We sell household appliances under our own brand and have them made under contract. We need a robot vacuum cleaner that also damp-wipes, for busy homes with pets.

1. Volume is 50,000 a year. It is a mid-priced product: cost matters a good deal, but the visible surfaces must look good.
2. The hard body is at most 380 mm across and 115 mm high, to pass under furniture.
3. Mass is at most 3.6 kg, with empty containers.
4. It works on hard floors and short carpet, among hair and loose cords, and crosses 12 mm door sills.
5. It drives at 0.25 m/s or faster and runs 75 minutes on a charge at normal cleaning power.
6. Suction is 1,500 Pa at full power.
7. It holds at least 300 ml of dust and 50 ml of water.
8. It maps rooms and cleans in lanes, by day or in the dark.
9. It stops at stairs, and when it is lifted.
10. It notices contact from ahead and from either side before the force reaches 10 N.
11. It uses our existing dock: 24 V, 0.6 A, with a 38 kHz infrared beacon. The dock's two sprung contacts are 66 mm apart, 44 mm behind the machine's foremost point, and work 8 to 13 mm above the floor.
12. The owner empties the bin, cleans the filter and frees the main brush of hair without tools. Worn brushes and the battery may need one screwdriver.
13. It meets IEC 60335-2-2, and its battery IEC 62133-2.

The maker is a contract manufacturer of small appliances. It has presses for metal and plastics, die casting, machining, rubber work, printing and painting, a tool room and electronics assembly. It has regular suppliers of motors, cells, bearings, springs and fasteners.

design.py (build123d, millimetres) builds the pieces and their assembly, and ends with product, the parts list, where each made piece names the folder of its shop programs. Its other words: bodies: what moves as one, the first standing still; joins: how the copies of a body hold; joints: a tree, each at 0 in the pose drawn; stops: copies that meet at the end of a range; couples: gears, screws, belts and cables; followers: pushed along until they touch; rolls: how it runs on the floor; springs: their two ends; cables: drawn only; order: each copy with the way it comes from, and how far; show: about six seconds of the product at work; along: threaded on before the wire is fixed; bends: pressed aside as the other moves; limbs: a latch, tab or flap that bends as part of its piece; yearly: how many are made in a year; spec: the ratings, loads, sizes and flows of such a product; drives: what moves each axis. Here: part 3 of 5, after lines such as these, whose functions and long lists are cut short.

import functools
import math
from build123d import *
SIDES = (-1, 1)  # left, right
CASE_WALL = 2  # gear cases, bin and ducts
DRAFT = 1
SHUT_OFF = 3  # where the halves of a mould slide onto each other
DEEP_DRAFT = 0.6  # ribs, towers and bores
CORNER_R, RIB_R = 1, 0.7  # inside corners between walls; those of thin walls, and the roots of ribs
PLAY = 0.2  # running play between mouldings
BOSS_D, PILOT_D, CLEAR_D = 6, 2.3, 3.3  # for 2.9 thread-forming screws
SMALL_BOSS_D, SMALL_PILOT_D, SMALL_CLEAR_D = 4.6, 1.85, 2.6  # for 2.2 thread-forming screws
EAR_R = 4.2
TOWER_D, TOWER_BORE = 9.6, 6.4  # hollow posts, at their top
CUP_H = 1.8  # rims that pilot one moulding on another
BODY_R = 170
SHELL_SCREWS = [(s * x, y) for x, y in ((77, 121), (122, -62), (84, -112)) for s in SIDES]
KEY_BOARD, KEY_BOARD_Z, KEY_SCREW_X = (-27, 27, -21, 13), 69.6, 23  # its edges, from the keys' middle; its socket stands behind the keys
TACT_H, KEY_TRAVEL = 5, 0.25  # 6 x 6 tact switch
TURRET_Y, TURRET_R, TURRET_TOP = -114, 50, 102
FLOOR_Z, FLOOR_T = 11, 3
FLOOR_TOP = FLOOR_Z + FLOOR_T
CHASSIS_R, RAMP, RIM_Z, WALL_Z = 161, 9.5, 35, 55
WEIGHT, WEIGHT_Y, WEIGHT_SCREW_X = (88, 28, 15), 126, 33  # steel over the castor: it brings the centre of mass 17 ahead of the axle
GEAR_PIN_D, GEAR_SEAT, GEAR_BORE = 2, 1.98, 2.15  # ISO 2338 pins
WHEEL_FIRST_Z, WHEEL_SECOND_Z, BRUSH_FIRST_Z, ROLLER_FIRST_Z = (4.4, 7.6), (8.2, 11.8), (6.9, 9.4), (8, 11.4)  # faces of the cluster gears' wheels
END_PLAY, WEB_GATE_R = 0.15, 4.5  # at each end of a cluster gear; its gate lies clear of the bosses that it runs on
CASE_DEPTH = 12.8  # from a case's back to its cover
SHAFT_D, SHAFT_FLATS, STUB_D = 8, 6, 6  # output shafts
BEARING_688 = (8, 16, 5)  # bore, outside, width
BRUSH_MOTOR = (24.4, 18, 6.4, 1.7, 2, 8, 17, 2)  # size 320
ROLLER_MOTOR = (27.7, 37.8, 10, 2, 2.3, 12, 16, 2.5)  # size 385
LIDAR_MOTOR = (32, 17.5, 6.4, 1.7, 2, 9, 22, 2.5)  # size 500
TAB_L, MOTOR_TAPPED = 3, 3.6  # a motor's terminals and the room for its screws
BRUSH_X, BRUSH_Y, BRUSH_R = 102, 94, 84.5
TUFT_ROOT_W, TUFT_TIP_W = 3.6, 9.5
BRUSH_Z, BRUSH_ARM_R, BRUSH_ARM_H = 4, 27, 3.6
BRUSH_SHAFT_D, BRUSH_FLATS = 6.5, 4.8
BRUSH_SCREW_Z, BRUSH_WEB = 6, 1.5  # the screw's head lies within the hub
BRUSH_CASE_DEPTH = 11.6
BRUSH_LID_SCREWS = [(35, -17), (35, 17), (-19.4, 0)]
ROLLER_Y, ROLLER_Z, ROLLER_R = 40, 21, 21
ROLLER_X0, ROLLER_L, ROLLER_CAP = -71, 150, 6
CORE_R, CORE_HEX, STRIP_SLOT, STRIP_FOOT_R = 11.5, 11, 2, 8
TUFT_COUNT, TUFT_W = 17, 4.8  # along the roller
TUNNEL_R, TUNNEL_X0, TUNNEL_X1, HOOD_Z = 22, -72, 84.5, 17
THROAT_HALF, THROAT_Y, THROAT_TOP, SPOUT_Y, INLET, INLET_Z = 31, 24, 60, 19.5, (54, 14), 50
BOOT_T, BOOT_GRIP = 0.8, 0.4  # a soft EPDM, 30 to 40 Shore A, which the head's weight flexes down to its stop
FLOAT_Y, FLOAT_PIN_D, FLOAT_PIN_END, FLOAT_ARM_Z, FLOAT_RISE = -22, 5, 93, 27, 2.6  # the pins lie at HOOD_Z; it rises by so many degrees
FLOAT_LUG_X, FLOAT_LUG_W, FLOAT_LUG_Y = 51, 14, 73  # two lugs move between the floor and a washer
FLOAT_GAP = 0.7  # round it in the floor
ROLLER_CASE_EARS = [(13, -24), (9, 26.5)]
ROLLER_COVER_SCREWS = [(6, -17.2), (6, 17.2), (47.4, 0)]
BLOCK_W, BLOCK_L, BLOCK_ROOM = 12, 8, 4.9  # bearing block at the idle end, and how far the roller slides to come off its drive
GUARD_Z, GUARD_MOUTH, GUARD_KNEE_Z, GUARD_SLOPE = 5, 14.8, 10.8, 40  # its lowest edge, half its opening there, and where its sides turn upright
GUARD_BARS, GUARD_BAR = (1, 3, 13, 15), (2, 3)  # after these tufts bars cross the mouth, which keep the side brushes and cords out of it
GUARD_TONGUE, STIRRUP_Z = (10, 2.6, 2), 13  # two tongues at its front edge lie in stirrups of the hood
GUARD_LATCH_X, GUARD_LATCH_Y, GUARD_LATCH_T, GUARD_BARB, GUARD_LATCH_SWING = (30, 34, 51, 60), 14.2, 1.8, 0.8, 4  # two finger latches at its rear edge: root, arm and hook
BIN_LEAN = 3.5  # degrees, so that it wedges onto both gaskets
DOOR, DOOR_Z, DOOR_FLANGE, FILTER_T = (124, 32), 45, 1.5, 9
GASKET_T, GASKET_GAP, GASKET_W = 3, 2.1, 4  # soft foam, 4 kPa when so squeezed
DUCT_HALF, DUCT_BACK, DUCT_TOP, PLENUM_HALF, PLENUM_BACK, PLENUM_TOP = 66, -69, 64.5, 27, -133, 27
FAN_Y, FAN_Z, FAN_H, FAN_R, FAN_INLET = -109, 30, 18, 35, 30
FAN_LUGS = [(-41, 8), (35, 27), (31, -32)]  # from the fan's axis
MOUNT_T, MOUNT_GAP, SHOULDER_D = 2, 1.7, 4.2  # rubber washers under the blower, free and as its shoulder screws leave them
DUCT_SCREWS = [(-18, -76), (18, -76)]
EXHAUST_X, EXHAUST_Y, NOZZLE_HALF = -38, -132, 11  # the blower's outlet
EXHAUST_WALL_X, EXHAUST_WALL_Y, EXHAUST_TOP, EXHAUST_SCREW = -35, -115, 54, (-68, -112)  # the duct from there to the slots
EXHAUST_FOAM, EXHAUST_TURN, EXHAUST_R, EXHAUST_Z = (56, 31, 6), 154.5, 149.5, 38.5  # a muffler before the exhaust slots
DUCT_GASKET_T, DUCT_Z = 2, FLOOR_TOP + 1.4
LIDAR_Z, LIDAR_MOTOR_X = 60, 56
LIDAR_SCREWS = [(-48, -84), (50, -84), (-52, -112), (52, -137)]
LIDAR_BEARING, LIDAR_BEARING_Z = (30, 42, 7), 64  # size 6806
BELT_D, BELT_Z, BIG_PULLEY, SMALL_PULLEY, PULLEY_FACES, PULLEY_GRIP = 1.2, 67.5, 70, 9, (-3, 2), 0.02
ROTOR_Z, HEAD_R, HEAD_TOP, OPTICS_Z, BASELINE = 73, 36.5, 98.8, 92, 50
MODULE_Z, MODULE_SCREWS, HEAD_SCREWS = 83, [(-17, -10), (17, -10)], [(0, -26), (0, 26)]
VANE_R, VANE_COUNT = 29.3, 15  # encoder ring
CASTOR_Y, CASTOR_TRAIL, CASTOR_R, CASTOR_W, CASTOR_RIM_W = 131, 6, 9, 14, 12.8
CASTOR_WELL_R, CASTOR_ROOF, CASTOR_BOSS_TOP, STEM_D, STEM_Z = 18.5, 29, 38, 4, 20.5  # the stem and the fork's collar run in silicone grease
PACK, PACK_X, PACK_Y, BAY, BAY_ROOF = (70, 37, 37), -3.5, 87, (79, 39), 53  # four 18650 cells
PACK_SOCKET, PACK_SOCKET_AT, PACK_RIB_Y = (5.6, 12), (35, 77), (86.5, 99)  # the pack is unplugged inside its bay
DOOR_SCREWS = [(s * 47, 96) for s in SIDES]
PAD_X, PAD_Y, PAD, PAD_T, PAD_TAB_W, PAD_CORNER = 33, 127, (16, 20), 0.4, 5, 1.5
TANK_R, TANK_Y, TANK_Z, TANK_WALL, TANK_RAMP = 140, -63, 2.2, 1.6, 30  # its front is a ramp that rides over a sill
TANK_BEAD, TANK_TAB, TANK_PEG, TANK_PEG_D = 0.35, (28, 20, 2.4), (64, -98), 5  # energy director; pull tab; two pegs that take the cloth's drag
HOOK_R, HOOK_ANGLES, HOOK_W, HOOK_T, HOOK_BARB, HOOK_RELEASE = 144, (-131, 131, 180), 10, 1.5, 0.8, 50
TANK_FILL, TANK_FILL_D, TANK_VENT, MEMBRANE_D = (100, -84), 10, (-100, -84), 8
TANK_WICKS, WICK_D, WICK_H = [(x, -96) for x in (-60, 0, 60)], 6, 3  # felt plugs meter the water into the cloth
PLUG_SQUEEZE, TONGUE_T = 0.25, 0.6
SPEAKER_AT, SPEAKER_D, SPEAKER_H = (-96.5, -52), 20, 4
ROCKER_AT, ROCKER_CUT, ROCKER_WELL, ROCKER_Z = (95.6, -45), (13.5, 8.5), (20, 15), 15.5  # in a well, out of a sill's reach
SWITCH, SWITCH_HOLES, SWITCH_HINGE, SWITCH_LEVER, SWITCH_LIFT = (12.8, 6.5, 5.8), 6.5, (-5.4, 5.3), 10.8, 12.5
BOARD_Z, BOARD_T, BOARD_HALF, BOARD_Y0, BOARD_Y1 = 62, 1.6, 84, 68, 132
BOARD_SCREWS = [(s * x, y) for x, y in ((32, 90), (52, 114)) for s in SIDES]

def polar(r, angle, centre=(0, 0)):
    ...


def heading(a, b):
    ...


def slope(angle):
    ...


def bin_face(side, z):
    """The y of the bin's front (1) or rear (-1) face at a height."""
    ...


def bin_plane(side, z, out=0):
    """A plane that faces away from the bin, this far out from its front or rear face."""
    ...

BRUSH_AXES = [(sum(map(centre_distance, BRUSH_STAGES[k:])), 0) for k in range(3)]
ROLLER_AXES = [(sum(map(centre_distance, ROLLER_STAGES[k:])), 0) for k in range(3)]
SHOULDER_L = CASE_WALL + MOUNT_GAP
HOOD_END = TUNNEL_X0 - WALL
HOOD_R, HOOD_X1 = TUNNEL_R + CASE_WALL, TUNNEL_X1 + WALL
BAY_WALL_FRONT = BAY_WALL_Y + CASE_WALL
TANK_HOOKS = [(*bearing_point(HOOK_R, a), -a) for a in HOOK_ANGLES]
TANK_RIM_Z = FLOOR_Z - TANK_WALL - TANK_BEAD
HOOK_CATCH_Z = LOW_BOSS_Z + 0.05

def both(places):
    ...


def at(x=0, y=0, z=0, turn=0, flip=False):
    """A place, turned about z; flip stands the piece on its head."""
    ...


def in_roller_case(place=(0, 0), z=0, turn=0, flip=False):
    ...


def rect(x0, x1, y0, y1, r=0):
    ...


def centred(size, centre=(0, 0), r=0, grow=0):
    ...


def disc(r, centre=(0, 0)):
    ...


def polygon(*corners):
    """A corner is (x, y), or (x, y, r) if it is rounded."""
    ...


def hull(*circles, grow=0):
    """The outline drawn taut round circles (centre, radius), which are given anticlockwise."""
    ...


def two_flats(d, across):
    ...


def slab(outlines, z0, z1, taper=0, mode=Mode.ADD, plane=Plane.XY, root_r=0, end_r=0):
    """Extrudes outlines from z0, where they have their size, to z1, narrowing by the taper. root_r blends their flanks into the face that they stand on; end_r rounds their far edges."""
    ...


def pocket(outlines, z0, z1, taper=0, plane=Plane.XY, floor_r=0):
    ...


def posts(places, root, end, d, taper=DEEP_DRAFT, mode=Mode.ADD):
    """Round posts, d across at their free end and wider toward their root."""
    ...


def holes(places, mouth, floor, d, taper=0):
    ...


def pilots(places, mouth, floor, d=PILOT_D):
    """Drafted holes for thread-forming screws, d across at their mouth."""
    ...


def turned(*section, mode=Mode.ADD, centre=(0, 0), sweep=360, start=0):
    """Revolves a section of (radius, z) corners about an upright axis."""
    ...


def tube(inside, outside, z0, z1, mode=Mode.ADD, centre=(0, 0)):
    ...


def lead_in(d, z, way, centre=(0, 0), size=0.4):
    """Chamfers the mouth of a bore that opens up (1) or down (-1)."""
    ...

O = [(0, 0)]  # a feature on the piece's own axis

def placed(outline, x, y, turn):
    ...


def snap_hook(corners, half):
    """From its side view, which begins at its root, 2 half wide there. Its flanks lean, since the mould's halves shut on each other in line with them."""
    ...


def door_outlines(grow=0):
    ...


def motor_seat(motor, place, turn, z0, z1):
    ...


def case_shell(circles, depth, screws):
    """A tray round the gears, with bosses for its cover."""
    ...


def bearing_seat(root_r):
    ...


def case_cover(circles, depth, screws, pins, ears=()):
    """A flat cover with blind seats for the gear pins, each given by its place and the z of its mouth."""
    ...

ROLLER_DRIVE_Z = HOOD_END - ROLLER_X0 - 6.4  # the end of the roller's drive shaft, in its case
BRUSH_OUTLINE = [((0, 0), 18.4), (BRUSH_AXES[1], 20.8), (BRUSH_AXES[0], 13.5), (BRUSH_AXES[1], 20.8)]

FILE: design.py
def make_brush_lid():
    top = BRUSH_CASE_DEPTH + CASE_WALL
    with BuildPart() as lid:
        case_cover(BRUSH_OUTLINE, BRUSH_CASE_DEPTH, BRUSH_LID_SCREWS, [(BRUSH_AXES[1], BRUSH_FIRST_Z[1] + END_PLAY)])
        posts([(-6, 0)], BRUSH_CASE_DEPTH, 6.4, 2.4)  # keeps the output gear down
        motor_seat(BRUSH_MOTOR, BRUSH_AXES[0], 90, top, BRUSH_CASE_DEPTH)
    return lid.part


def tuft_plan():
    root, tip = TUFT_ROOT_W / 2, TUFT_TIP_W / 2
    fringe = [(BRUSH_R - 0.15 * (k - 3) ** 2 / 3 - 7 * (k % 2), tip * (k / 3 - 1) * (1 - 0.1 * (k % 2))) for k in range(7)]
    return polygon((BRUSH_ARM_R - 8, root), (BRUSH_ARM_R - 8, -root), (BRUSH_ARM_R + 6, -root), *fringe, (BRUSH_ARM_R + 6, root))


@functools.cache
def make_tuft():
    middle = BRUSH_Z + BRUSH_ARM_H / 2
    path = [(BRUSH_ARM_R - 8, middle, 1.6), (BRUSH_ARM_R + 1, middle, 1.6), (34, 4.4, 1.6), (42, 2.1, 1.3), (48, 0.9, 1), (54, 0.5, 0.8), (BRUSH_R + 1, 0.5, 0.8)]  # radius, height, thickness
    with BuildPart() as tuft:
        slab(tuft_plan(), 0, 2 * middle)
        side_view = polygon(*[(r, z - t / 2) for r, z, t in path], *[(r, z + t / 2) for r, z, t in reversed(path)])
        slab(side_view, -TUFT_TIP_W, TUFT_TIP_W, mode=Mode.INTERSECT, plane=Plane.XZ)
    return tuft.part


def make_side_brush_hub():
    """Its underside is bevelled all round, so that it rides onto a sill."""
    top, middle = FLOOR_Z - 0.25, BRUSH_Z + BRUSH_ARM_H / 2
    with BuildPart() as hub:
        turned((0, BRUSH_Z), (9, BRUSH_Z), (13, middle), (12.9, middle + 1), (0, middle + 1))
        posts(O, middle, top, BRUSH_SHAFT_D + 4)
        arms = [at(turn=120 * k) * rect(4, BRUSH_ARM_R, -3, 3, 1) for k in range(3)]
        slab(arms, middle, BRUSH_Z + BRUSH_ARM_H, DRAFT)
        slab(arms, middle, BRUSH_Z, 20)
        pocket(two_flats(BRUSH_SHAFT_D, BRUSH_FLATS + 0.1), top, BRUSH_SCREW_Z + BRUSH_WEB)
        holes(O, BRUSH_Z, BRUSH_SCREW_Z, 4.8)
        holes(O, BRUSH_Z, top, SMALL_CLEAR_D)
        with PolarLocations(0, 3):
            add(make_tuft(), mode=Mode.SUBTRACT)
    return hub.part


# Cleaning head

ROLLER_OUTLINE = [((0, 0), 15.6), (ROLLER_AXES[1], 16.9), (ROLLER_AXES[0], 13), (ROLLER_AXES[1], 16.9)]
CORE_L = ROLLER_L - 2 * ROLLER_CAP
ROLLER_X1 = ROLLER_X0 + ROLLER_L
BLOCK_X = ROLLER_X1 + 0.4
GUARD_END, BLOCK_END = BLOCK_X + BLOCK_L + 0.2 + CASE_WALL, BLOCK_X + BLOCK_L + BLOCK_ROOM
STIRRUP_Y = ROLLER_Y + HOOD_R + GUARD_TONGUE[1] + 0.4
GUARD_FOOT = HOOD_R - (GUARD_KNEE_Z - GUARD_Z) / slope(GUARD_SLOPE)
BAR_PLACES = [CORE_L * k / TUFT_COUNT for k in GUARD_BARS]  # along the core


def make_roller_case():
    with BuildPart() as case:
        slab([hull((p, EAR_R - 0.8), ((p[0] + 3, p[1] / 2.5), EAR_R + 1)) for p in ROLLER_CASE_EARS], 0, CASE_WALL)
        case_shell(ROLLER_OUTLINE, CASE_DEPTH, ROLLER_COVER_SCREWS)
        bearing_seat(RIB_R)
        posts([ROLLER_AXES[1]], 0, -1.9, 5)
        holes([ROLLER_AXES[1]], CASE_WALL, -0.9, GEAR_SEAT)
        lead_in(GEAR_SEAT, CASE_WALL, 1, ROLLER_AXES[1], 0.3)
        holes(ROLLER_CASE_EARS, 0, CASE_WALL, CLEAR_D)
        motor_seat(ROLLER_MOTOR, ROLLER_AXES[0], 90, 0, CASE_WALL)
    return case.part


def make_roller_cover():
    with BuildPart() as cover:
        case_cover(ROLLER_OUTLINE, CASE_DEPTH, ROLLER_COVER_SCREWS, [(ROLLER_AXES[1], ROLLER_FIRST_Z[1] + END_PLAY)])
        holes(O, CASE_DEPTH, CASE_DEPTH + CASE_WALL, STUB_D + PLAY)
        lead_in(STUB_D + PLAY, CASE_DEPTH, -1, size=0.3)
    return cover.part


def arch(r, y=ROLLER_Y, z=ROLLER_Z):
    """A round top on drafted sides that stand on the hood's rim, seen along x."""
    with BuildSketch() as outline:
        with BuildLine():
            top = ThreePointArc(polar(r, DRAFT, (y, z)), (y, z + r), polar(r, 180 - DRAFT, (y, z)))
            half = r + (z - HOOD_Z) * slope(DRAFT)
            Polyline(top @ 1, (y - half, HOOD_Z), (y + half, HOOD_Z), top @ 0)
        make_face()
    return outline.face()


def throat(inset):
    """The duct that rises from the roller to the spout."""
    top = THROAT_TOP - inset
    with BuildPart() as duct:
        slab(polygon((0, ROLLER_Z), (ROLLER_Y + 9, ROLLER_Z), (ROLLER_Y + 8 - inset, ROLLER_Z + HOOD_R - inset), (ROLLER_Y - 6 - inset / 2, top), (0, top)), -2 * THROAT_HALF, 2 * THROAT_HALF, plane=Plane.YZ)
        slab(rect(-THROAT_HALF + inset, THROAT_HALF - inset, THROAT_Y + inset, 2 * ROLLER_Y), THROAT_TOP, ROLLER_Z, -DEEP_DRAFT, Mode.INTERSECT)
        if inset:
            fillet(duct.edges().filter_by(lambda edge: edge.center().Z > ROLLER_Z + 1), CORNER_R)
    return duct.part


def tunnel(inside):
    with BuildPart() as solid:
        slab(arch(TUNNEL_R if inside else HOOD_R), HOOD_END, HOOD_X1, plane=Plane.YZ)
        slab(rect(TUNNEL_X0 if inside else HOOD_END - 5, TUNNEL_X1 if inside else HOOD_X1, 0, 2 * ROLLER_Y), HOOD_Z, THROAT_TOP, DEEP_DRAFT, Mode.INTERSECT)
        if inside:
            fillet(solid.edges().filter_by(lambda edge: edge.center().Z > HOOD_Z + 1 and abs(edge.center().X) > THROAT_HALF), CORNER_R)
    return solid.part


def hood_notches():
    """For the drive's bearing and for the bearing block; the flanks of the latter lean, since the mould's halves shut on each other in line with them."""
    half, top = BLOCK_W / 2, ROLLER_Z + BLOCK_W / 2 + 0.1
    foot = half + (top - HOOD_Z) * slope(SHUT_OFF)
    with BuildPart() as notches:
        slab(arch(BEARING_688[1] / 2 + 1.9), HOOD_END - 1, TUNNEL_X0 + 1, plane=Plane.YZ)
        slab(arch(BEARING_688[1] / 2 + 1.9 + RIB_R), HOOD_END - 1, HOOD_END + 0.5, plane=Plane.YZ)  # clears the radius at the root of the bearing's boss
        slab(polygon((ROLLER_Y - foot, HOOD_Z), (ROLLER_Y + foot, HOOD_Z), (ROLLER_Y + half, top), (ROLLER_Y - half, top)), TUNNEL_X1 - 1, HOOD_X1 + 1, plane=Plane.YZ)
        pocket(polygon((HOOD_X1 + 0.6, HOOD_Z), (HOOD_X1 + 2, HOOD_Z), (HOOD_X1 + 2, top), (HOOD_X1 + 0.02, top)), -BODY_R, BODY_R, plane=Plane.XZ)
    return notches.part


HOOD_EARS = [tuple(in_roller_case(p).position)[1:] for p in ROLLER_CASE_EARS]


def hood_holes():
    """For the gear case's screws, and a notch for the boss of its gear pin, which is open toward the top."""
    boss, beyond = (tuple(in_roller_case((x, 0)).position)[1:] for x in (ROLLER_AXES[1][0], HOOD_R))
    with BuildPart() as pins:
        slab([disc(PILOT_D / 2, p) for p in HOOD_EARS], HOOD_END, HOOD_END + 8.2, plane=Plane.YZ)
        slab(hull((boss, 2.9), (beyond, 2.9)), HOOD_END, HOOD_END + 2.1, plane=Plane.YZ)
    return pins.part


def stirrup_slots():
    """Through the lugs onto the stirrups; their long faces lean, since the mould's halves shut on each other in line with them."""
    top, floor, half = HOOD_Z + CASE_WALL, HOOD_Z - GUARD_TONGUE[2] - 0.05, GUARD_TONGUE[0] / 2 + PLAY
    with BuildPart() as slots:
        slab([rect(s * (FLOAT_LUG_X - half), s * (FLOAT_LUG_X + half), ROLLER_Y, FLOAT_LUG_Y) for s in SIDES], top, floor, DEEP_DRAFT)
        slab(rect(-HOOD_X1, HOOD_X1, ROLLER_Y + HOOD_R + 0.2, STIRRUP_Y + 0.4), top, floor, SHUT_OFF, Mode.INTERSECT)
    return slots.part


def make_roller_hood():
    """It floats on two arms that reach back to its pins, and has a lug with a stirrup for each of the guard's tongues and a ledge for each of its latches."""
    front, rear, ledge, cheek = ROLLER_Y + HOOD_R, ROLLER_Y - HOOD_R, HOOD_Z + CASE_WALL, FLOAT_LUG_W / 2
    with BuildPart() as hood:
        slab([rect(s * TUNNEL_X1, s * HOOD_X1, FLOAT_Y - 3.5, rear + 3.3) for s in SIDES], HOOD_Z, FLOAT_ARM_Z, DEEP_DRAFT)
        slab(rect(-HOOD_X1, TUNNEL_X0, rear + 0.8, rear + 3.3), HOOD_Z, FLOAT_ARM_Z, DEEP_DRAFT)
        pocket(polygon((FLOAT_Y - 4, HOOD_Z + 4), (0, FLOAT_ARM_Z), (FLOAT_Y - 4, FLOAT_ARM_Z)), -BODY_R, BODY_R, plane=Plane.YZ)
        with BuildPart() as skin:
            add(tunnel(False))
            add(throat(0))
            fillet(skin.edges(Select.NEW).filter_by(lambda edge: abs(edge.center().X) > THROAT_HALF - 1 and edge.center().Z > ROLLER_Z + HOOD_R / 2 and edge.geom_type != GeomType.LINE), CORNER_R)
        slab(centred(INLET, (0, INLET_Z), 3 + CASE_WALL, CASE_WALL), -THROAT_Y - 0.5, -SPOUT_Y, DRAFT, plane=Plane.XZ)
        for s in SIDES:
            x = s * FLOAT_LUG_X
            slab(disc(FLOAT_PIN_D / 2, (FLOAT_Y, HOOD_Z)), s * TUNNEL_X1, s * FLOAT_PIN_END, plane=Plane.YZ)
            slab(rect(x - cheek, x + cheek, front - 1, FLOAT_LUG_Y), HOOD_Z, ledge)
            slab([rect(x + t * cheek, x + t * (cheek - 1.7), front - 1.5, FLOAT_LUG_Y - 0.5) for t in SIDES], ledge, ledge + 6, DRAFT)
            slab(rect(x - cheek, x + cheek, front + 0.6, STIRRUP_Y), HOOD_Z, STIRRUP_Z, DRAFT)
            slab(rect(s * (GUARD_LATCH_X[2] - 0.5), s * (GUARD_LATCH_X[3] + 0.5), GUARD_LATCH_Y + 0.1, rear + 1), HOOD_Z, ledge)
        add(stirrup_slots(), mode=Mode.SUBTRACT)
        for y, z in HOOD_EARS:
            with BuildPart(mode=Mode.PRIVATE) as boss:
                slab([arch(BOSS_D / 2, y, z), rect(min(y, front - 1), y + 1, HOOD_Z, z + 1.5)], HOOD_END, HOOD_END + 12, plane=Plane.YZ)
                slab(rect(HOOD_END - 5, HOOD_END + 10, 0, 2 * ROLLER_Y), HOOD_Z, THROAT_TOP, DRAFT, Mode.INTERSECT)
            add(boss.part)
        add([tunnel(True), throat(CASE_WALL), hood_notches(), hood_holes()], mode=Mode.SUBTRACT)
        pocket(centred(INLET, (0, INLET_Z), 3, 0.1), -SPOUT_Y, -THROAT_Y - CASE_WALL - 0.5, DRAFT, Plane.XZ)
    return hood.part


def make_throat_boot():
    """A folded rubber sleeve, stuck to the bay's wall (z = 0) and stretched over the hood's spout; its folds roll as the head floats."""
    t, grip, length = BOOT_T, CASE_WALL - BOOT_GRIP, THROAT_Y - BAY_WALL_FRONT - 1.8
    pitch, crest, trough = 2.4, 5, 2
    with BuildPart() as boot:
        for out, z0, z1, width in ((0, trough, length, t), (0, trough, trough + t, pitch + t), (pitch, trough, crest, t), (pitch, crest - t, crest, pitch + t),
                                   (2 * pitch, 0, crest, t), (2 * pitch, 0, t, 3)):
            slab(centred(INLET, r=3 + grip + out + width, grow=grip + out + width) - centred(INLET, r=3 + grip + out, grow=grip + out), z0, z1)
    return boot.part


def core_section():
    """An extruded tube with a hexagon bore and six slots for blades and bristles."""
    with BuildSketch() as section:
        RegularPolygon(CORE_R, 24, rotation=7.5)
        RegularPolygon(CORE_HEX / 2, 6, major_radius=False, rotation=30, mode=Mode.SUBTRACT)
        with PolarLocations(STRIP_FOOT_R + 3, 6):
            Rectangle(6, STRIP_SLOT, mode=Mode.SUBTRACT)
        with PolarLocations(STRIP_FOOT_R + 0.7, 6):
            Rectangle(1.4, STRIP_SLOT + 1.6, mode=Mode.SUBTRACT)
    return section.face()


def make_roller_core():
    with BuildPart() as core:
        slab(core_section(), 0, CORE_L)
    return core.part


def strip_section(tip):
    foot, neck, bead = STRIP_FOOT_R + 0.1, STRIP_SLOT / 2 - 0.1, STRIP_SLOT / 2 + 0.7
    half = [(foot, bead), (foot + 1.2, bead), (foot + 1.2, neck), (CORE_R, neck), (tip, 0.5)]
    return polygon(*[(r, -w) for r, w in half], *reversed(half))


def make_roller_blade():
    with BuildPart() as blade:
        slab(strip_section(ROLLER_R - 0.5), 0, CORE_L)
        pocket([rect(CORE_R + 0.8, ROLLER_R + 1, z - GUARD_BAR[0] / 2 - 0.7, z + GUARD_BAR[0] / 2 + 0.7) for z in BAR_PLACES], -2, 2, plane=Plane.XZ)
    return blade.part


def make_bristle_strip():
    """A row of tufts whose lean runs from side to side, so that it lies in a wave along the roller."""
    with BuildPart() as strip:
        slab(strip_section(CORE_R + 0.8), 0, CORE_L)
        for k in range(TUFT_COUNT):
            lean = 20 * (abs(2 * k / (TUFT_COUNT - 1) - 1) * 2 - 1)
            root = polar(CORE_R + 0.3, 0)
            z = CORE_L * (k + 0.5) / TUFT_COUNT
            slab(polygon((root[0], -0.5), polar(ROLLER_R, lean - 4), polar(ROLLER_R, lean + 4), (root[0], 0.5)), z - TUFT_W / 2, z + TUFT_W / 2)
    return strip.part


def roller_cap(lip):
    """A hair guard that ends at z = lip, with a hexagon plug for the core; the roller ends at z = 0."""
    turned((0, ROLLER_CAP - 2), (13, ROLLER_CAP - 2), (13.1, lip), (15, lip), (15.1, ROLLER_CAP), (0, ROLLER_CAP))
    with BuildSketch() as plug:
        RegularPolygon(CORE_HEX / 2 + 0.02, 6, major_radius=False, rotation=30)
    slab(plug.face(), ROLLER_CAP, ROLLER_CAP + 6)
    slab(plug.face(), ROLLER_CAP + 6, ROLLER_CAP + 7, 25)


def make_roller_drive_cap():
    floor = HOOD_END - ROLLER_DRIVE_Z - ROLLER_X0 + 0.2
    with BuildPart() as cap:
        roller_cap(1.8)
        posts(O, ROLLER_CAP - 2, 1.8, SHAFT_D + 4)
        pocket(two_flats(SHAFT_D + 0.1, SHAFT_FLATS + 0.2), 0, floor)
        holes(O, ROLLER_CAP + 7, floor + 1.6, 6.5, DRAFT)
    return cap.part


def make_roller_idle_cap():
    with BuildPart() as cap:
        roller_cap(0)
        posts(O, ROLLER_CAP - 2, 0, 7)
        holes(O, 0, 7, 3 - 0.04)
        holes(O, ROLLER_CAP + 7, 8.6, 6.5, DRAFT)
    return cap.part


def make_bearing_block():
    with BuildPart() as block:
        slab(centred((BLOCK_W, BLOCK_W), r=2.5), 0, BLOCK_L, DEEP_DRAFT)
        holes(O, 0, 6, 6 - 0.04)
        holes(O, 6, BLOCK_L, 4)
        lead_in(6, 0, -1)
    return block.part


def guard_opening(half, grow=0):
    return rect(TUNNEL_X0 + 0.3 - grow, TUNNEL_X1 - (TUNNEL_R - half) / 3, ROLLER_Y - half, ROLLER_Y + half)


def guard_latch_view():
    """Root, neck and tip of a latch's barb, then its lead-in and its back."""
    catch, barb, back = HOOD_Z + CASE_WALL + 0.05, GUARD_LATCH_Y + 0.1 + GUARD_BARB, GUARD_LATCH_Y - GUARD_LATCH_T
    return [(GUARD_LATCH_Y, GUARD_KNEE_Z), (GUARD_LATCH_Y + 0.09, catch), (barb, catch), (barb - 0.01, catch + 0.6), (barb - 1.15, catch + 2.6), (back + 0.13, catch + 2.6), (back, GUARD_KNEE_Z)]


def make_roller_guard():
    """A frame under the hood's rim. Its tongues are hooked in, it is swung up, and its latches click; two thumbs draw them back."""
    front, rear, knee = ROLLER_Y + HOOD_R, ROLLER_Y - HOOD_R, GUARD_KNEE_Z
    root, arm, hook, end = GUARD_LATCH_X
    back, half = GUARD_LATCH_Y - GUARD_LATCH_T, BLOCK_W / 2 + 0.1
    with BuildPart() as guard:
        for s in SIDES:
            slab(centred((GUARD_TONGUE[0], 2 * GUARD_TONGUE[1]), (s * FLOAT_LUG_X, front)), HOOD_Z - GUARD_TONGUE[2], HOOD_Z)
            latch = polygon(*[(s * x, y) for x, y in ((root, rear + 1), (root, back), (end, back), (end, GUARD_LATCH_Y), (arm, GUARD_LATCH_Y), (arm, rear + 1))])
            slab(latch, knee, HOOD_Z, DEEP_DRAFT)
            slab(latch, knee, FLOOR_Z - CASE_WALL)
            slab(rect(s * (hook - 3), s * end, back, GUARD_LATCH_Y), FLOOR_Z - CASE_WALL, FLOOR_Z - CASE_WALL - 1.5, 10)  # for the thumb
            add(at(s * (hook + end) / 2) * snap_hook(guard_latch_view(), (end - hook) / 2))
        outline = rect(HOOD_END + 0.3, HOOD_X1, rear, front)
        slab([outline, rect(TUNNEL_X1, GUARD_END, ROLLER_Y - half - 1.4, ROLLER_Y + half + 1.4)], knee, HOOD_Z, DEEP_DRAFT)
        slab(rect(GUARD_END - 1, BLOCK_END - FLOAT_GAP - 0.1, ROLLER_Y - half - 1.4, ROLLER_Y + half + 1.4), knee, knee + CASE_WALL, DEEP_DRAFT)
        loft([Plane.XY.offset(knee) * outline, Plane.XY.offset(GUARD_Z) * rect(HOOD_END + 0.5, HOOD_X1 - 3, ROLLER_Y - GUARD_FOOT, ROLLER_Y + GUARD_FOOT)])
        with BuildPart(mode=Mode.SUBTRACT) as funnel:
            loft([Plane.XY.offset(z) * guard_opening(*size) for z, size in ((GUARD_Z, (GUARD_MOUTH,)), (knee + 1.2, (TUNNEL_R - 0.1, 0.2)), (HOOD_Z, (TUNNEL_R, 0.3)))], ruled=True)
            fillet(funnel.edges().filter_by(Axis.X).group_by(Axis.Z)[1], 2 * CORNER_R)
        slab([centred((GUARD_BAR[0], 2 * GUARD_FOOT), (ROLLER_X0 + ROLLER_CAP + x, ROLLER_Y)) for x in BAR_PLACES], GUARD_Z, GUARD_Z + GUARD_BAR[1])
        pocket(disc(BEARING_688[1] / 2 + 2, (ROLLER_Y, ROLLER_Z)), HOOD_END, TUNNEL_X0 + 1, plane=Plane.YZ)  # the drive's bearing and the bearing block key it to the hood
        pocket(rect(TUNNEL_X1 - 1, GUARD_END - CASE_WALL, ROLLER_Y - half, ROLLER_Y + half), HOOD_Z, ROLLER_Z - BLOCK_W / 2 - 0.05)
        slab(rect(GUARD_END - CASE_WALL, GUARD_END - 0.1, ROLLER_Y - 5, ROLLER_Y + 5), HOOD_Z, ROLLER_Z, DEEP_DRAFT)  # keeps the roller on its drive
    return guard.part


LIP = (ROLLER_L - 4, 12, 1)  # length, width and thickness; it is stuck on the guard's rear slope and scoops up what the roller sweeps
LIP_PLACE = Location((ROLLER_X0 + ROLLER_L / 2 + 1, ROLLER_Y - GUARD_FOOT, GUARD_Z), (180 - GUARD_SLOPE, 0, 0))


def make_guard_lip():
    with BuildPart() as lip:
        slab(centred(LIP, r=1), 0, LIP[2])
    return lip.part


# Fan duct, exhaust, battery door, castor, weight, pads and tank


def duct_solid(inset):
    """A tower behind the bin and a low plenum under the blower; the wall keeps its thickness round all corners."""
    top, gap, r = DUCT_TOP - inset, GASKET_GAP + inset, CORNER_R + CASE_WALL - inset
    with BuildPart() as duct:
        slab(polygon((DUCT_BACK + inset, DUCT_Z), (bin_face(-1, DUCT_Z) - DOOR_FLANGE - gap, DUCT_Z), (bin_face(-1, top) - DOOR_FLANGE - gap, top), (DUCT_BACK + 1 + inset, top)),
             -2 * DUCT_HALF, 2 * DUCT_HALF, plane=Plane.YZ)
        slab(rect(-DUCT_HALF + inset, DUCT_HALF - inset, 2 * DUCT_BACK, 0), DUCT_Z, DUCT_TOP, DEEP_DRAFT, Mode.INTERSECT)
        fillet(duct.edges().filter_by(lambda edge: edge.center().Z > DUCT_Z + 1), r)
        slab(rect(-PLENUM_HALF + inset, PLENUM_HALF - inset, PLENUM_BACK + inset, DUCT_BACK + 12, 8 - inset), DUCT_Z, PLENUM_TOP - inset, DRAFT, end_r=r)
        fillet(duct.edges(Select.NEW).filter_by(lambda edge: edge.center().Z > DUCT_Z + 1), CORNER_R + inset)
    return duct.part


def make_fan_duct():
    gap = DOOR_FLANGE + GASKET_GAP
    with BuildPart() as duct:
        add(duct_solid(0))
        add(duct_solid(CASE_WALL), mode=Mode.SUBTRACT)
        pocket(centred(DOOR, r=3, grow=-3.2), gap - 1, gap + CASE_WALL + 0.5, BIN_LEAN + 1.5, bin_plane(-1, DOOR_Z))
        holes([(0, FAN_Y)], PLENUM_TOP, PLENUM_TOP - CASE_WALL, FAN_INLET)
        holes(DUCT_SCREWS, PLENUM_TOP, PLENUM_TOP - CASE_WALL, CLEAR_D)
    return duct.part


def make_duct_gasket():
    """Seals the duct's foot on the chassis and lines its floor."""
    over, front = 0.7, bin_face(-1, DUCT_Z) - DOOR_FLANGE - GASKET_GAP
    with BuildPart() as seal:
        with BuildSketch() as outline:
            add([rect(-DUCT_HALF - over, DUCT_HALF + over, DUCT_BACK - over, front + over), rect(-PLENUM_HALF - over, PLENUM_HALF + over, PLENUM_BACK - over, DUCT_BACK)])
            fillet(outline.vertices(), 1)
        extrude(amount=DUCT_GASKET_T)
        holes(DUCT_SCREWS, 0, DUCT_GASKET_T, BOSS_D + 0.6)
    return seal.part


def washer(inside, outside, thickness):
    with BuildPart() as ring:
        tube(inside, outside, 0, thickness)
    return ring.part


def make_fan_gasket():
    return washer(FAN_INLET + 1, FAN_INLET + 14, 4.5)


def make_fan_mount():
    return washer(SHOULDER_D + 0.1, 10.5, MOUNT_T)


def foam_pad(length, width, thickness):
    with BuildPart() as pad:
        slab(centred((length, width), r=1), 0, thickness)
    return pad.part


def make_exhaust_foam():
    return foam_pad(*EXHAUST_FOAM)


def make_exhaust_lid():
    """Roofs the exhaust duct; its tongue closes the notch over the blower's outlet."""
    with BuildPart() as lid:
        with BuildSketch(Plane.XY.offset(EXHAUST_TOP)):
            Circle(CHASSIS_R - FLOOR_T - 0.1)
            add(at(turn=EXHAUST_TURN) * centred((EXHAUST_FOAM[0] + 3, CHASSIS_R), (0, CHASSIS_R)), mode=Mode.INTERSECT)
            add(rect(-CHASSIS_R, EXHAUST_WALL_X, -CHASSIS_R, EXHAUST_WALL_Y - 0.8), mode=Mode.INTERSECT)
            add(hull((EXHAUST_SCREW, EAR_R), ((EXHAUST_SCREW[0], EXHAUST_WALL_Y - 6), EAR_R + 2)))
            add(rect(EXHAUST_X - 4, EXHAUST_WALL_X, EXHAUST_Y - NOZZLE_HALF - 2, EXHAUST_WALL_Y - 0.8))
            add([disc(TOWER_D / 2 + 0.5, tower) for tower in (SHELL_SCREWS[4], LIDAR_SCREWS[2])], mode=Mode.SUBTRACT)
        extrude(amount=CASE_WALL)
        slab(rect(EXHAUST_WALL_X - 2, EXHAUST_WALL_X - 0.4, EXHAUST_Y - NOZZLE_HALF - 0.3, EXHAUST_Y + NOZZLE_HALF + 0.3), EXHAUST_TOP, FAN_Z + FAN_H + 0.3, DEEP_DRAFT)
        holes([EXHAUST_SCREW], EXHAUST_TOP, EXHAUST_TOP + CASE_WALL, CLEAR_D)
    return lid.part


def make_pack_foam():
    return foam_pad(PACK[0] - 14, PACK[1] - 8, 3)


def make_battery_door():
    under = FLOOR_Z - CASE_WALL
    with BuildPart() as door:
        slab(door_outlines(), under, FLOOR_Z)
        slab([centred((1.3, BAY[1] - 0.6), (x, PACK_Y)) for x in (-27, -9, 9, 27)], FLOOR_Z, FLOOR_TOP)
        slab([centred((BAY[0] - 0.6, 1.3), (0, PACK_Y + 8 * s)) for s in SIDES], FLOOR_Z, FLOOR_TOP)
        holes(DOOR_SCREWS, FLOOR_Z, under, SMALL_CLEAR_D)
    return door.part


def make_castor_fork():
    """About its swivel axis; the roller trails at -y."""
    top, r, inner = CASTOR_ROOF - 0.8, CASTOR_WELL_R - 1, CASTOR_W / 2 + 0.3
    with BuildPart() as fork:
        turned((0, top), (r - 2.2, top), (r - 0.3, top - 2), (r, FLOOR_Z + 2), (r - 1.8, FLOOR_Z + 2), (r - 2.1, top - 3), (r - 3.1, top - 2), (0, top - 2))
        posts(O, top, CASTOR_ROOF, 10)
        posts(O, top - 2, STEM_Z, STEM_D + 4)
        for s in SIDES:
            with BuildPart(mode=Mode.PRIVATE) as cheek:
                slab(hull(((-CASTOR_TRAIL, CASTOR_R), 3.8), ((-CASTOR_TRAIL + 2.5, top + 1), 8.5)), -CASTOR_WELL_R, CASTOR_WELL_R, plane=Plane.YZ)
                slab(rect(s * (inner - 0.2), s * (inner + 2.9), -r, r), top - 1, 0, DEEP_DRAFT, Mode.INTERSECT)
            add(cheek.part)
        holes(O, STEM_Z, CASTOR_ROOF, STEM_D - 0.05)
        pocket(disc(1.5 - 0.02, (-CASTOR_TRAIL, CASTOR_R)), -inner - 3, inner + 3, plane=Plane.YZ)
    return fork.part


def make_castor_roller():
    """Only its hub runs against the fork."""
    half, rim, web = CASTOR_W / 2, CASTOR_RIM_W / 2, 1.2
    with BuildPart() as roller:
        with BuildSketch(Plane.XZ):
            with BuildLine():
                crown = ThreePointArc((CASTOR_R - 1.1, -rim), (CASTOR_R, 0), (CASTOR_R - 1.1, rim))
                Polyline(crown @ 1, (CASTOR_R - 2.9, rim), (CASTOR_R - 3.1, web), (3.5, web), (3.35, half), (1.6, half), (1.6, -half), (3.35, -half), (3.5, -web),
                         (CASTOR_R - 3.1, -web), (CASTOR_R - 2.9, -rim), crown @ 0)
            make_face()
        revolve(axis=Axis.Z)
    return roller.part


STEM_GROOVE, CLIP_D, CLIP_GROOVE_W = CASTOR_BOSS_TOP - STEM_Z + 0.2, 3.2, 0.65  # for a DIN 6799 3.2 clip
STEM_L = STEM_GROOVE + 2.4


def stem_section(groove=True):
    r = STEM_D / 2
    clip_seat = [(r, STEM_GROOVE), (CLIP_D / 2, STEM_GROOVE), (CLIP_D / 2, STEM_GROOVE + CLIP_GROOVE_W), (r, STEM_GROOVE + CLIP_GROOVE_W)] if groove else []
    return [(0, -1.4), (2.9, -1.4), (3.2, -1.1), (3.2, 0), (r, 0), *clip_seat, (r, STEM_L - 0.4), (r - 0.4, STEM_L), (0, STEM_L)]


def make_castor_stem():
    with BuildPart() as stem:
        turned(*stem_section())
    return stem.part


WEIGHT_HOLES = [((0, CASTOR_Y - WEIGHT_Y), 9.5), *[((s * WEIGHT_SCREW_X, 0), 3.5) for s in SIDES]]  # for the castor's boss and two screws


def make_front_weight():
    with BuildPart() as weight:
        slab(centred(WEIGHT[:2]), 0, WEIGHT[2])
        for place, d in WEIGHT_HOLES:
            holes([place], WEIGHT[2], 0, d)
    return weight.part


def charging_pad(folded):
    """A plate under the floor, with two tabs that pass through it and are folded over inside."""
    r, half, t = PAD_T, PAD[1] / 2, PAD_T
    with BuildPart() as pad:
        slab(centred(PAD, r=PAD_CORNER), -t, 0)
        with BuildSketch(Plane.YZ) as tabs:
            reach = FLOOR_T + (0 if folded else 3 + math.pi / 2 * (r + t / 2) - r)
            with Locations((0, FLOOR_T / 2 if folded else reach)):
                height = FLOOR_T if folded else 2 * reach
                RectangleRounded(2 * (half + r + t), height + 2 * t, r + t)
                RectangleRounded(2 * (half + r), height, r, mode=Mode.SUBTRACT)
            add(rect(-half + 3, half - 3, 1, 3 * reach) if folded else rect(-2 * half, 2 * half, reach, 3 * reach), mode=Mode.SUBTRACT)
        extrude(amount=PAD_TAB_W / 2, both=True)
    return pad.part


def make_charging_pad():
    return charging_pad(True)


def tank_outline(grow=0, ahead=0):
    front = TANK_Y + grow + ahead
    with BuildSketch() as outline:
        Circle(TANK_R + grow)
        add(rect(-2 * TANK_R, 2 * TANK_R, -2 * TANK_R, front), mode=Mode.INTERSECT)
        fillet([v for v in outline.vertices() if abs(v.Y - front) < 0.01], max(5 + grow, 1.5))
    return outline.face()


def tank_belly(out=0):
    """All that lies above the tank's floor and ramp, or above a layer this thick on them."""
    knee = TANK_Y - (TANK_RIM_Z - 0.8 - TANK_Z) / slope(TANK_RAMP) + out * slope(TANK_RAMP / 2), TANK_Z - out
    far = polar(40, TANK_RAMP, knee)
    with BuildPart() as belly:
        slab(polygon((-2 * TANK_R, knee[1]), knee, far, (-2 * TANK_R, far[1])), -2 * TANK_R, 2 * TANK_R, plane=Plane.YZ)
    return belly.part


def tank_solid(inset=0):
    with BuildPart() as solid:
        slab(tank_outline(-inset), TANK_RIM_Z, TANK_Z, DRAFT)
        add(tank_belly(-inset), mode=Mode.INTERSECT)
        if inset:
            floor = solid.faces().sort_by(Axis.Z)[0]
            fillet(floor.edges().filter_by(GeomType.CIRCLE), RIB_R)
    return solid.part


def make_tank_tray():
    """Drawn as moulded: the bead on its rim melts away when the lid is welded on."""
    floor, (width, reach, thickness) = TANK_Z + TANK_WALL, TANK_TAB
    with BuildPart() as tray:
        add(tank_solid())
        slab(rect(-width / 2, width / 2, -TANK_R - reach, 6 - TANK_R, 4), TANK_RIM_Z, TANK_RIM_Z - thickness)
        add(tank_solid(TANK_WALL), mode=Mode.SUBTRACT)
        slab((tank_outline(-0.4) - tank_outline(0.4 - TANK_WALL)).face(), TANK_RIM_Z, TANK_RIM_Z + TANK_BEAD, 40)
        slab([centred((1.3, 26), (x, -104)) for x in (-30, 30)], floor, TANK_RIM_Z, DEEP_DRAFT, root_r=RIB_R)
        holes(TANK_WICKS, floor, TANK_Z, WICK_D - 0.3)
    return tray.part


def make_tank_wick():
    with BuildPart() as wick:
        slab(disc(WICK_D / 2), 0, WICK_H)
    return wick.part


def tank_hook_view():
    """Root, neck and tip of a hook's barb, whose ramp lets go when the tab is pulled down; then its lead-in and its back."""
    face, under, neck, top = HOOK_T / 2, FLOOR_Z - TANK_WALL, HOOK_CATCH_Z - 0.07, HOOK_CATCH_Z + 3.4
    tip = neck + HOOK_BARB / slope(HOOK_RELEASE)
    return [(face - 0.15, under), (face, neck), (face + HOOK_BARB, tip), (face + HOOK_BARB - 0.01, tip + 0.5), (face - 0.25, top), (-face - 0.08, top), (-face - 0.25, under)]


def plug_tongue(grow=0):
    """Reaches past the tank's front edge, where a finger gets hold of it."""
    return rect(-3.5 - grow, 3.5 + grow, 0, TANK_Y - TANK_FILL[1] + 4.5, 2)

def make_tank_lid():
    under = FLOOR_Z - TANK_WALL
    with BuildPart() as lid:
        slab([tank_outline(), *[placed(rect(-HOOK_W / 2 - 2, HOOK_W / 2 + 2, -8, HOOK_T / 2 - 0.15), *hook) for hook in TANK_HOOKS]], under, FLOOR_Z)
        add([at(x, y, turn=turn) * snap_hook(tank_hook_view(), HOOK_W / 2) for x, y, turn in TANK_HOOKS])
        slab((tank_outline(-TANK_WALL - 0.15, -1.8) - tank_outline(-TANK_WALL - 1.3, -1.8)).face(), under, under - 1.2)
        posts(both([TANK_PEG]), FLOOR_Z, FLOOR_TOP - 1, TANK_PEG_D, 0)
        posts(both([TANK_PEG]), FLOOR_TOP - 1, FLOOR_TOP + 1, TANK_PEG_D - 4 * slope(25), 25)
        holes(both([TANK_PEG]), under, FLOOR_TOP - 1, TANK_PEG_D - 2.8, DEEP_DRAFT)
        pocket([disc(MEMBRANE_D / 2 + 0.5, TANK_VENT), rect(TANK_VENT[0] - 1.5, TANK_VENT[0] + 1.5, TANK_VENT[1], TANK_Y)], FLOOR_Z, FLOOR_Z - 0.5)
        holes([TANK_VENT], FLOOR_Z, under, 2)
        posts([TANK_FILL], under, under - 1.2, TANK_FILL_D + 4, 0)
        holes([TANK_FILL], FLOOR_Z, under - 1.2, TANK_FILL_D)
        lead_in(TANK_FILL_D, FLOOR_Z, 1, TANK_FILL, 0.8)
        pocket(placed(plug_tongue(0.3), *TANK_FILL, 0), FLOOR_Z, FLOOR_Z - TONGUE_T)
    return lid.part


def make_tank_plug():
    r = TANK_FILL_D / 2
    with BuildPart() as plug:
        turned((0, 0), (r + 0.8, 0), (r + 0.8, -0.05), (r + PLUG_SQUEEZE, -0.6), (r + PLUG_SQUEEZE, -3), (r - 0.3, -4), (r - 1.5, -4), (r - 1.6, -1.4), (0, -1.4))
        slab(plug_tongue(), 0, -TONGUE_T)
    return plug.part


# Lidar, built about its own axis

LIDAR_EARS = [(x, y - TURRET_Y) for x, y in LIDAR_SCREWS]
ROTOR_TOP = ROTOR_Z + CASE_WALL
COIL_LEAD_X = 7.6
FORK_ANGLE = 180  # where the encoder's light fork stands


def make_lidar_base():
    top, (_, outside, width) = LIDAR_Z + CASE_WALL, LIDAR_BEARING
    with BuildPart() as base:
        slab([hull(((0, 0), 40), ((LIDAR_MOTOR_X, 0), 17)), *[hull(((0, 0), 14), (p, EAR_R + 0.6)) for p in LIDAR_EARS]], LIDAR_Z, top)
        turned((outside / 2 - 1.8, LIDAR_Z), (outside / 2 + 4, LIDAR_Z), (outside / 2 + 4, top), (outside / 2 + 2.1, top, CORNER_R), (outside / 2 + 1.9, LIDAR_BEARING_Z + width),
               (outside / 2 + 0.4, LIDAR_BEARING_Z + width), (outside / 2 - 0.03, LIDAR_BEARING_Z + width - 0.5), (outside / 2 - 0.03, LIDAR_BEARING_Z), (outside / 2 - 1.8, LIDAR_BEARING_Z))
        posts(O, top, LIDAR_BEARING_Z + width, 9.7)
        holes(O, LIDAR_Z, LIDAR_BEARING_Z + width, 6, DEEP_DRAFT)
        for ear in LIDAR_EARS[::3]:  # cups that pilot it on two of its towers
            turned((0, top), (TOWER_D / 2 + 1.5, top), (TOWER_D / 2 + 1.5, LIDAR_Z - CUP_H), (TOWER_D / 2 + 0.7, LIDAR_Z - CUP_H), (TOWER_D / 2 + 0.12, LIDAR_Z - CUP_H + 0.9),
                   (TOWER_D / 2 + 0.1, LIDAR_Z), (0, LIDAR_Z), centre=ear)
        near, far = LIDAR_EARS[::3]  # the far cup is a slot that points at the near one
        pocket(hull(*[(polar(s * 0.4, heading(near, far), far), TOWER_D / 2 + 0.13) for s in SIDES]), LIDAR_Z, LIDAR_Z - CUP_H)
        holes(LIDAR_EARS, LIDAR_Z, top, CLEAR_D + 0.3)
        pocket(at(turn=FORK_ANGLE) * centred((6, 2.6), (VANE_R, 0)), top, LIDAR_Z)
        holes([(COIL_LEAD_X, 0)], top, LIDAR_Z, 2.4)
        motor_seat(LIDAR_MOTOR, (LIDAR_MOTOR_X, 0), 90, LIDAR_Z, top)
    return base.part


def belt_groove(pitch_d):
    """The corners of a vee groove for the round belt, from below upward."""
    r, deep = pitch_d / 2, BELT_D
    return [(r + 0.8, BELT_Z - (deep + 0.8) * slope(30)), (r - deep + 0.45, BELT_Z - 0.45 * slope(30)), (r - deep + 0.45, BELT_Z + 0.45 * slope(30)), (r + 0.8, BELT_Z + (deep + 0.8) * slope(30))]


def make_lidar_rotor():
    (bore, _, width), r = LIDAR_BEARING, BIG_PULLEY / 2
    shoulder = LIDAR_BEARING_Z + width
    with BuildPart() as rotor:
        turned((bore / 2 - 2, LIDAR_BEARING_Z), (bore / 2 - 0.4, LIDAR_BEARING_Z), (bore / 2 + 0.03, LIDAR_BEARING_Z + 0.5), (bore / 2 + 0.03, shoulder), (bore / 2 + 1.3, shoulder),
               (bore / 2 + 1.5, ROTOR_Z, CORNER_R), (r - 2.2, ROTOR_Z, CORNER_R), (r - 2.1, BELT_Z - 2), (r + 0.8, BELT_Z - 2), *belt_groove(BIG_PULLEY), (r + 0.8, ROTOR_Z), (HEAD_R, ROTOR_Z),
               (HEAD_R, ROTOR_TOP), (bore / 2 - 2.2, ROTOR_TOP))
        slab([at(turn=360 * k / VANE_COUNT) * centred((1.2, 5 if k else 2.5), (VANE_R, 0)) for k in range(VANE_COUNT)], ROTOR_Z, BELT_Z - 0.5, DEEP_DRAFT)
        posts(MODULE_SCREWS, ROTOR_TOP, MODULE_Z, SMALL_BOSS_D)
        pilots(MODULE_SCREWS, MODULE_Z, ROTOR_TOP, SMALL_PILOT_D)
        holes(HEAD_SCREWS, ROTOR_Z, ROTOR_TOP, SMALL_CLEAR_D)
    return rotor.part


def head_ports():
    """Two notches in the head's skirt, for the laser and the camera."""
    with BuildPart() as ports:
        for s in SIDES:
            x = s * (BASELINE / 2 - 2)
            slab(polygon((x - 7, ROTOR_TOP), (x + 7, ROTOR_TOP), (x + 6, HEAD_TOP - 2.4), (x - 6, HEAD_TOP - 2.4)), -HEAD_R - 1, -12, plane=Plane.XZ)
    return ports.part


def make_lidar_head():
    wall = 1.6
    with BuildPart() as head:
        turned((0, HEAD_TOP), (HEAD_R - 1.4, HEAD_TOP), (HEAD_R - 0.4, HEAD_TOP - 1), (HEAD_R, ROTOR_TOP), (HEAD_R - wall, ROTOR_TOP),
               (HEAD_R - wall - 0.4, HEAD_TOP - wall, RIB_R), (0, HEAD_TOP - wall))
        posts(HEAD_SCREWS, HEAD_TOP - wall, ROTOR_TOP, SMALL_BOSS_D)
        pilots(HEAD_SCREWS, ROTOR_TOP, HEAD_TOP - 5, SMALL_PILOT_D)
        add(head_ports(), mode=Mode.SUBTRACT)
    return head.part


def make_lidar_pulley():
    r, bore = SMALL_PULLEY / 2 + 0.8, (LIDAR_MOTOR[4] - PULLEY_GRIP) / 2
    low, high = (BELT_Z + face for face in PULLEY_FACES)
    with BuildPart() as pulley:
        turned((bore, low), (r, low), *belt_groove(SMALL_PULLEY), (r, high), (bore, high))
    return pulley.part




def board_outline():
    corner_x, corner_y = BOARD_HALF - 26, BOARD_Y1 - 22
    return [(-BOARD_HALF, BOARD_Y0), (BOARD_HALF, BOARD_Y0), (BOARD_HALF, corner_y), (corner_x, BOARD_Y1 - 8), (corner_x - 8, BOARD_Y1),
            (8 - corner_x, BOARD_Y1), (-corner_x, BOARD_Y1 - 8), (-BOARD_HALF, corner_y)]


def make_main_board():
    with BuildPart() as board:
        slab(polygon(*board_outline()), 0, BOARD_T)
        holes(BOARD_SCREWS, 0, BOARD_T, 3.2)
    return board.part


def make_key_board():
    with BuildPart() as board:
        slab(rect(*KEY_BOARD), 0, BOARD_T)
        holes(both([(KEY_SCREW_X, 0)]), 0, BOARD_T, 2.7)
    return board.part


# Bought parts

UP, DOWN = (Align.CENTER, Align.CENTER, Align.MIN), (Align.CENTER, Align.CENTER, Align.MAX)


@functools.cache
def screw(d, length, head_d, head_h, pointed=True, flange=0):
    """A pan head screw with a cross recess; it bears on z = 0."""
    tip = [(0.1 * d, -length), (d / 2, 0.8 * d - length)] if pointed else [(0.38 * d, -length), (d / 2, 0.12 * d - length)]
    collar = [(flange / 2, 0), (flange / 2, 0.7), (head_d / 2, 0.7)] if flange else [(head_d / 2, 0)]
    with BuildPart() as part:
        turned((0, -length), *tip, (d / 2, 0), *collar, (head_d / 2, 0.55 * head_h), (0.33 * head_d, head_h), (0, head_h))
        pocket([centred((0.5 * head_d, 0.11 * head_d)), centred((0.11 * head_d, 0.5 * head_d))], head_h, 0.45 * head_h)
    return part.part


@functools.cache
def make_shoulder_screw():
    with BuildPart() as part:
        add(screw(2.9, 13, 5.5, 2.4, flange=7))
        posts(O, 0, -SHOULDER_L, SHOULDER_D, 0)
    return part.part


@functools.cache
def dowel(d, length):
    with BuildPart() as pin:
        Cylinder(d / 2, length, align=UP)
        chamfer(pin.edges().filter_by(GeomType.CIRCLE), d / 10)
    return pin.part


def make_castor_axle():
    """A pin whose straight knurl bites into one cheek of the fork."""
    with BuildPart() as axle:
        add(dowel(3, 20))
        pocket([at(turn=30 * k) * polygon((1.35, 0), (1.6, -0.2), (1.6, 0.2)) for k in range(12)], 17.5, 20)
    return axle.part


def make_e_clip():
    with BuildPart() as clip:
        tube(3.2, 7, 0, 0.6)
        pocket(polygon((1, -1.25), (4, -1.9), (4, 1.9), (1, 1.25)), 0, 0.6)
    return clip.part


@functools.cache
def bearing_ring(size, outer):
    bore, outside, width = size
    parting = bore + (outside - bore) * 0.325
    return washer(parting + 0.1, outside, width) if outer else washer(bore, parting, width)


@functools.cache
def motor_can(size, encoder=False):
    """A brushed motor; its front lies on z = 0 and its screws along x."""
    d, length, boss_d, boss_h, shaft, _, screws, thread = size
    with BuildPart() as can:
        Cylinder(d / 2, length - 3, align=DOWN)
        fillet(can.faces().sort_by(Axis.Z)[-1].edges(), 0.9)
        Cylinder(d / 2 - 0.5, length, align=DOWN)  # end cap
        Cylinder(boss_d / 2, boss_h, align=UP)
        slab([centred((0.4, 2.4), (s * d / 3, 0)) for s in SIDES], -length, -length - TAB_L)
        if encoder:
            slab(disc(d / 2 - 1), -length - 0.5, -length - 1.5)  # the encoder's board, on the terminals
            slab(centred((4, 1.5), (0, 7.5)), -length - 1.5, -length - 4)  # Hall sensor
        holes(O, boss_h, -length - 2 if encoder else -4, shaft + 0.06)
        holes(both([(screws / 2, 0)]), 0, -MOTOR_TAPPED, thread)
    return can.part


@functools.cache
def motor_shaft(size, encoder=False):
    _, length, _, _, d, reach, _, _ = size
    with BuildPart() as shaft:
        posts(O, -length - 4 if encoder else -3.9, reach, d, 0)
        chamfer(shaft.edges().group_by(Axis.Z)[-1], 0.2)
        if encoder:
            slab(disc(6), -length - 1.8, -length - 4)  # eight-pole magnet
    return shaft.part


def make_blower_housing():
    """A scroll with its inlet below, its outlet toward -x and the brushless motor on top."""
    off, out_y = (2, -2.5), EXHAUST_Y - FAN_Y
    with BuildPart() as housing:
        slab([disc(FAN_R, off), rect(EXHAUST_X, 0, out_y - NOZZLE_HALF, out_y + NOZZLE_HALF)], 0, FAN_H)
        slab([hull(((0, 0), 8), (p, 5)) for p in FAN_LUGS], 0, CASE_WALL)
        pocket([disc(FAN_R - 1.5, off), rect(EXHAUST_X, 0, out_y - NOZZLE_HALF + 1.5, out_y + NOZZLE_HALF - 1.5)], 1.5, FAN_H - 1.5)
        posts(O, FAN_H, FAN_H + 7, 34, 0)
        slab(centred((8, 10), (20, 0)), FAN_H, FAN_H + 4)  # its socket
        holes(O, 0, 1.5, FAN_INLET)
        holes(O, FAN_H - 1.5, FAN_H + 6, 3.06)
        holes(FAN_LUGS, 0, CASE_WALL, SHOULDER_D + 0.3)
    return housing.part


def make_blower_impeller():
    top, r = FAN_H - 2.2, FAN_R - 6.5
    with BuildPart() as impeller:
        turned((0, top - 6), (3, top - 6), (9, top - 1.2), (r, top - 1.2), (r, top), (1.5, top), (1.5, FAN_H + 5.9), (0, FAN_H + 5.9))
        with BuildSketch() as blade:
            with BuildLine():
                ThreePointArc(polar(13, 0), polar(20, 32), polar(r - 0.7, 55))
            trace(line_width=1)
        slab([at(turn=40 * k) * blade.face() for k in range(9)], top - 1, 2.5)
    return impeller.part


def make_battery_pack():
    r = PACK[1] / 4
    with BuildPart() as pack:
        slab([centred(PACK[1:], (0, 2 * r), r)], -PACK[0] / 2, PACK[0] / 2, plane=Plane.YZ)
        pocket([disc(3, p) for p in ((0, -1.8), (0, 4 * r + 1.8), (-2 * r - 1.8, 2 * r), (2 * r + 1.8, 2 * r))], -PACK[0] / 2, PACK[0] / 2 - 4, plane=Plane.YZ)  # the sleeve follows the cells
    return pack.part


def make_pack_socket():
    """Snaps into the bay's roof from below; the roof's underside is z = 0."""
    half = PACK_SOCKET[1] / 2
    with BuildPart() as socket:
        slab(centred(PACK_SOCKET), -5, CASE_WALL + 3)
        slab(centred((PACK_SOCKET[0], PACK_SOCKET[1] + 3)), -1, 0)
        slab([polygon((s * (half - 0.1), CASE_WALL + 0.05), (s * (half + 0.6), CASE_WALL + 0.05), (s * (half - 0.1), CASE_WALL + 2.8)) for s in SIDES], -1.5, 1.5, plane=Plane.YZ)
        pocket(centred(PACK_SOCKET, grow=-0.8), -5, 1)
        pocket(centred((PACK_SOCKET[0], 2.4)), -3.5, -1.8)  # windows for the plug's barbs
    return socket.part


def make_pack_plug():
    half = PACK_SOCKET[0] / 2 - 0.85
    with BuildPart() as plug:
        slab(centred(PACK_SOCKET, grow=-0.85), -9, 1)
        slab(centred(PACK_SOCKET), -9, -7.5)
        slab([polygon((s * (half - 0.1), -3.6), (s * (half + 0.4), -3.1), (s * (half - 0.1), -2)) for s in SIDES], -1, 1, plane=Plane.XZ)
    return plug.part


def make_filter():
    depth, (length, width) = FILTER_T, (DOOR[0] - 3.7, DOOR[1] - 3.7)
    with BuildPart() as element:
        slab(centred((length, width), r=1.5), 0, depth)
        count = 20
        pitch = (length - 3) / count
        pleats = [polygon((x - pitch / 2 + 0.3, z), (x + pitch / 2 - 0.3, z), (x, abs(z - depth + 1.2))) for z, first in ((depth, 0.5), (0, 1))
                  for x in [(k + first) * pitch - (length - 3) / 2 for k in range(count - (z == 0))]]
        pocket(pleats, -width / 2 + 1.5, width / 2 - 1.5, plane=Plane.XZ)
    return element.part


def make_switch_case():
    length, height, thickness = SWITCH
    with BuildPart() as case:
        slab(rect(-length / 2, length / 2, -1.5, height - 1.5), 0, thickness)
        slab([centred((0.5, 3.5), (x, -3.25)) for x in (-5.08, 0, 5.08)], thickness / 2 - 0.6, thickness / 2 + 0.6)
        holes(both([(SWITCH_HOLES / 2, 0)]), 0, thickness, 2)
        slab(disc(0.75, SWITCH_HINGE), 0, thickness)  # the lever's ears
        holes([SWITCH_HINGE], thickness / 2 - 1.7, thickness / 2 + 1.7, 1.6)
        holes([SWITCH_HINGE], 0, thickness, 0.85)
    return case.part


def make_switch_lever():
    with BuildPart() as lever:
        slab([disc(0.6, SWITCH_HINGE), placed(rect(0, SWITCH_LEVER, -0.15, 0.15), *SWITCH_HINGE, SWITCH_LIFT)], SWITCH[2] / 2 - 1.6, SWITCH[2] / 2 + 1.6)
        posts([SWITCH_HINGE], 0, SWITCH[2], 0.8, 0)
    return lever.part


def make_tact_body():
    with BuildPart() as body:
        Box(6, 6, 3.5, align=UP)
        slab([centred((0.7, 9), (s * 2.25, 0)) for s in SIDES], 0, 0.3)
        holes(O, 3.5, 2.7 - KEY_TRAVEL, 3.7)
    return body.part


def make_tact_button():
    with BuildPart() as button:
        posts(O, 2.7, TACT_H, 3.5, 0)
    return button.part


def make_rocker_housing():
    length, width = ROCKER_CUT
    with BuildPart() as housing:
        slab(centred((15, 10.5), r=1), 0, 1.5)
        Box(length - 0.3, width - 0.3, 10.5, align=DOWN)
        slab([polygon((s * (length / 2 - 0.2), -1.8), (s * (length / 2 + 0.55), -2.4), (s * (length / 2 - 0.2), -6.8)) for s in SIDES], -1.9, 1.9, plane=Plane.XZ)
        pocket(centred((length - 2.3, width - 1.7)), 1.5, -4)
        pocket(disc(0.65, (0, 0.75)), -width / 2 + 0.4, width / 2 - 0.4, plane=Plane.XZ)
        slab([centred((0.8, 2.8), (x, 0)) for x in (0, 5)], -10.5, -16.5)
    return housing.part


def make_rocker():
    r = ROCKER_CUT[0] / 2 - 1.3
    with BuildPart() as rocker:
        side_view = disc(r) & polygon((0, 1), (r, 1 + r * slope(11)), (r, -2), (-r, -2), (-r, 1 + r * slope(11)))
        slab(placed(side_view.face(), 0, 0.75, 11), 1 - ROCKER_CUT[1] / 2, ROCKER_CUT[1] / 2 - 1, plane=Plane.XZ)
        slab(disc(0.6, (0, 0.75)), 0.45 - ROCKER_CUT[1] / 2, ROCKER_CUT[1] / 2 - 0.45, plane=Plane.XZ)
    return rocker.part


def make_speaker():
    r = SPEAKER_D / 2
    with BuildPart() as speaker:
        turned((0, 1), (r - 2, 0.5), (r - 1.5, 0), (r, 0), (r, 1.8), (r * 0.6, 2.6), (r * 0.6, SPEAKER_H), (0, SPEAKER_H))
    return speaker.part
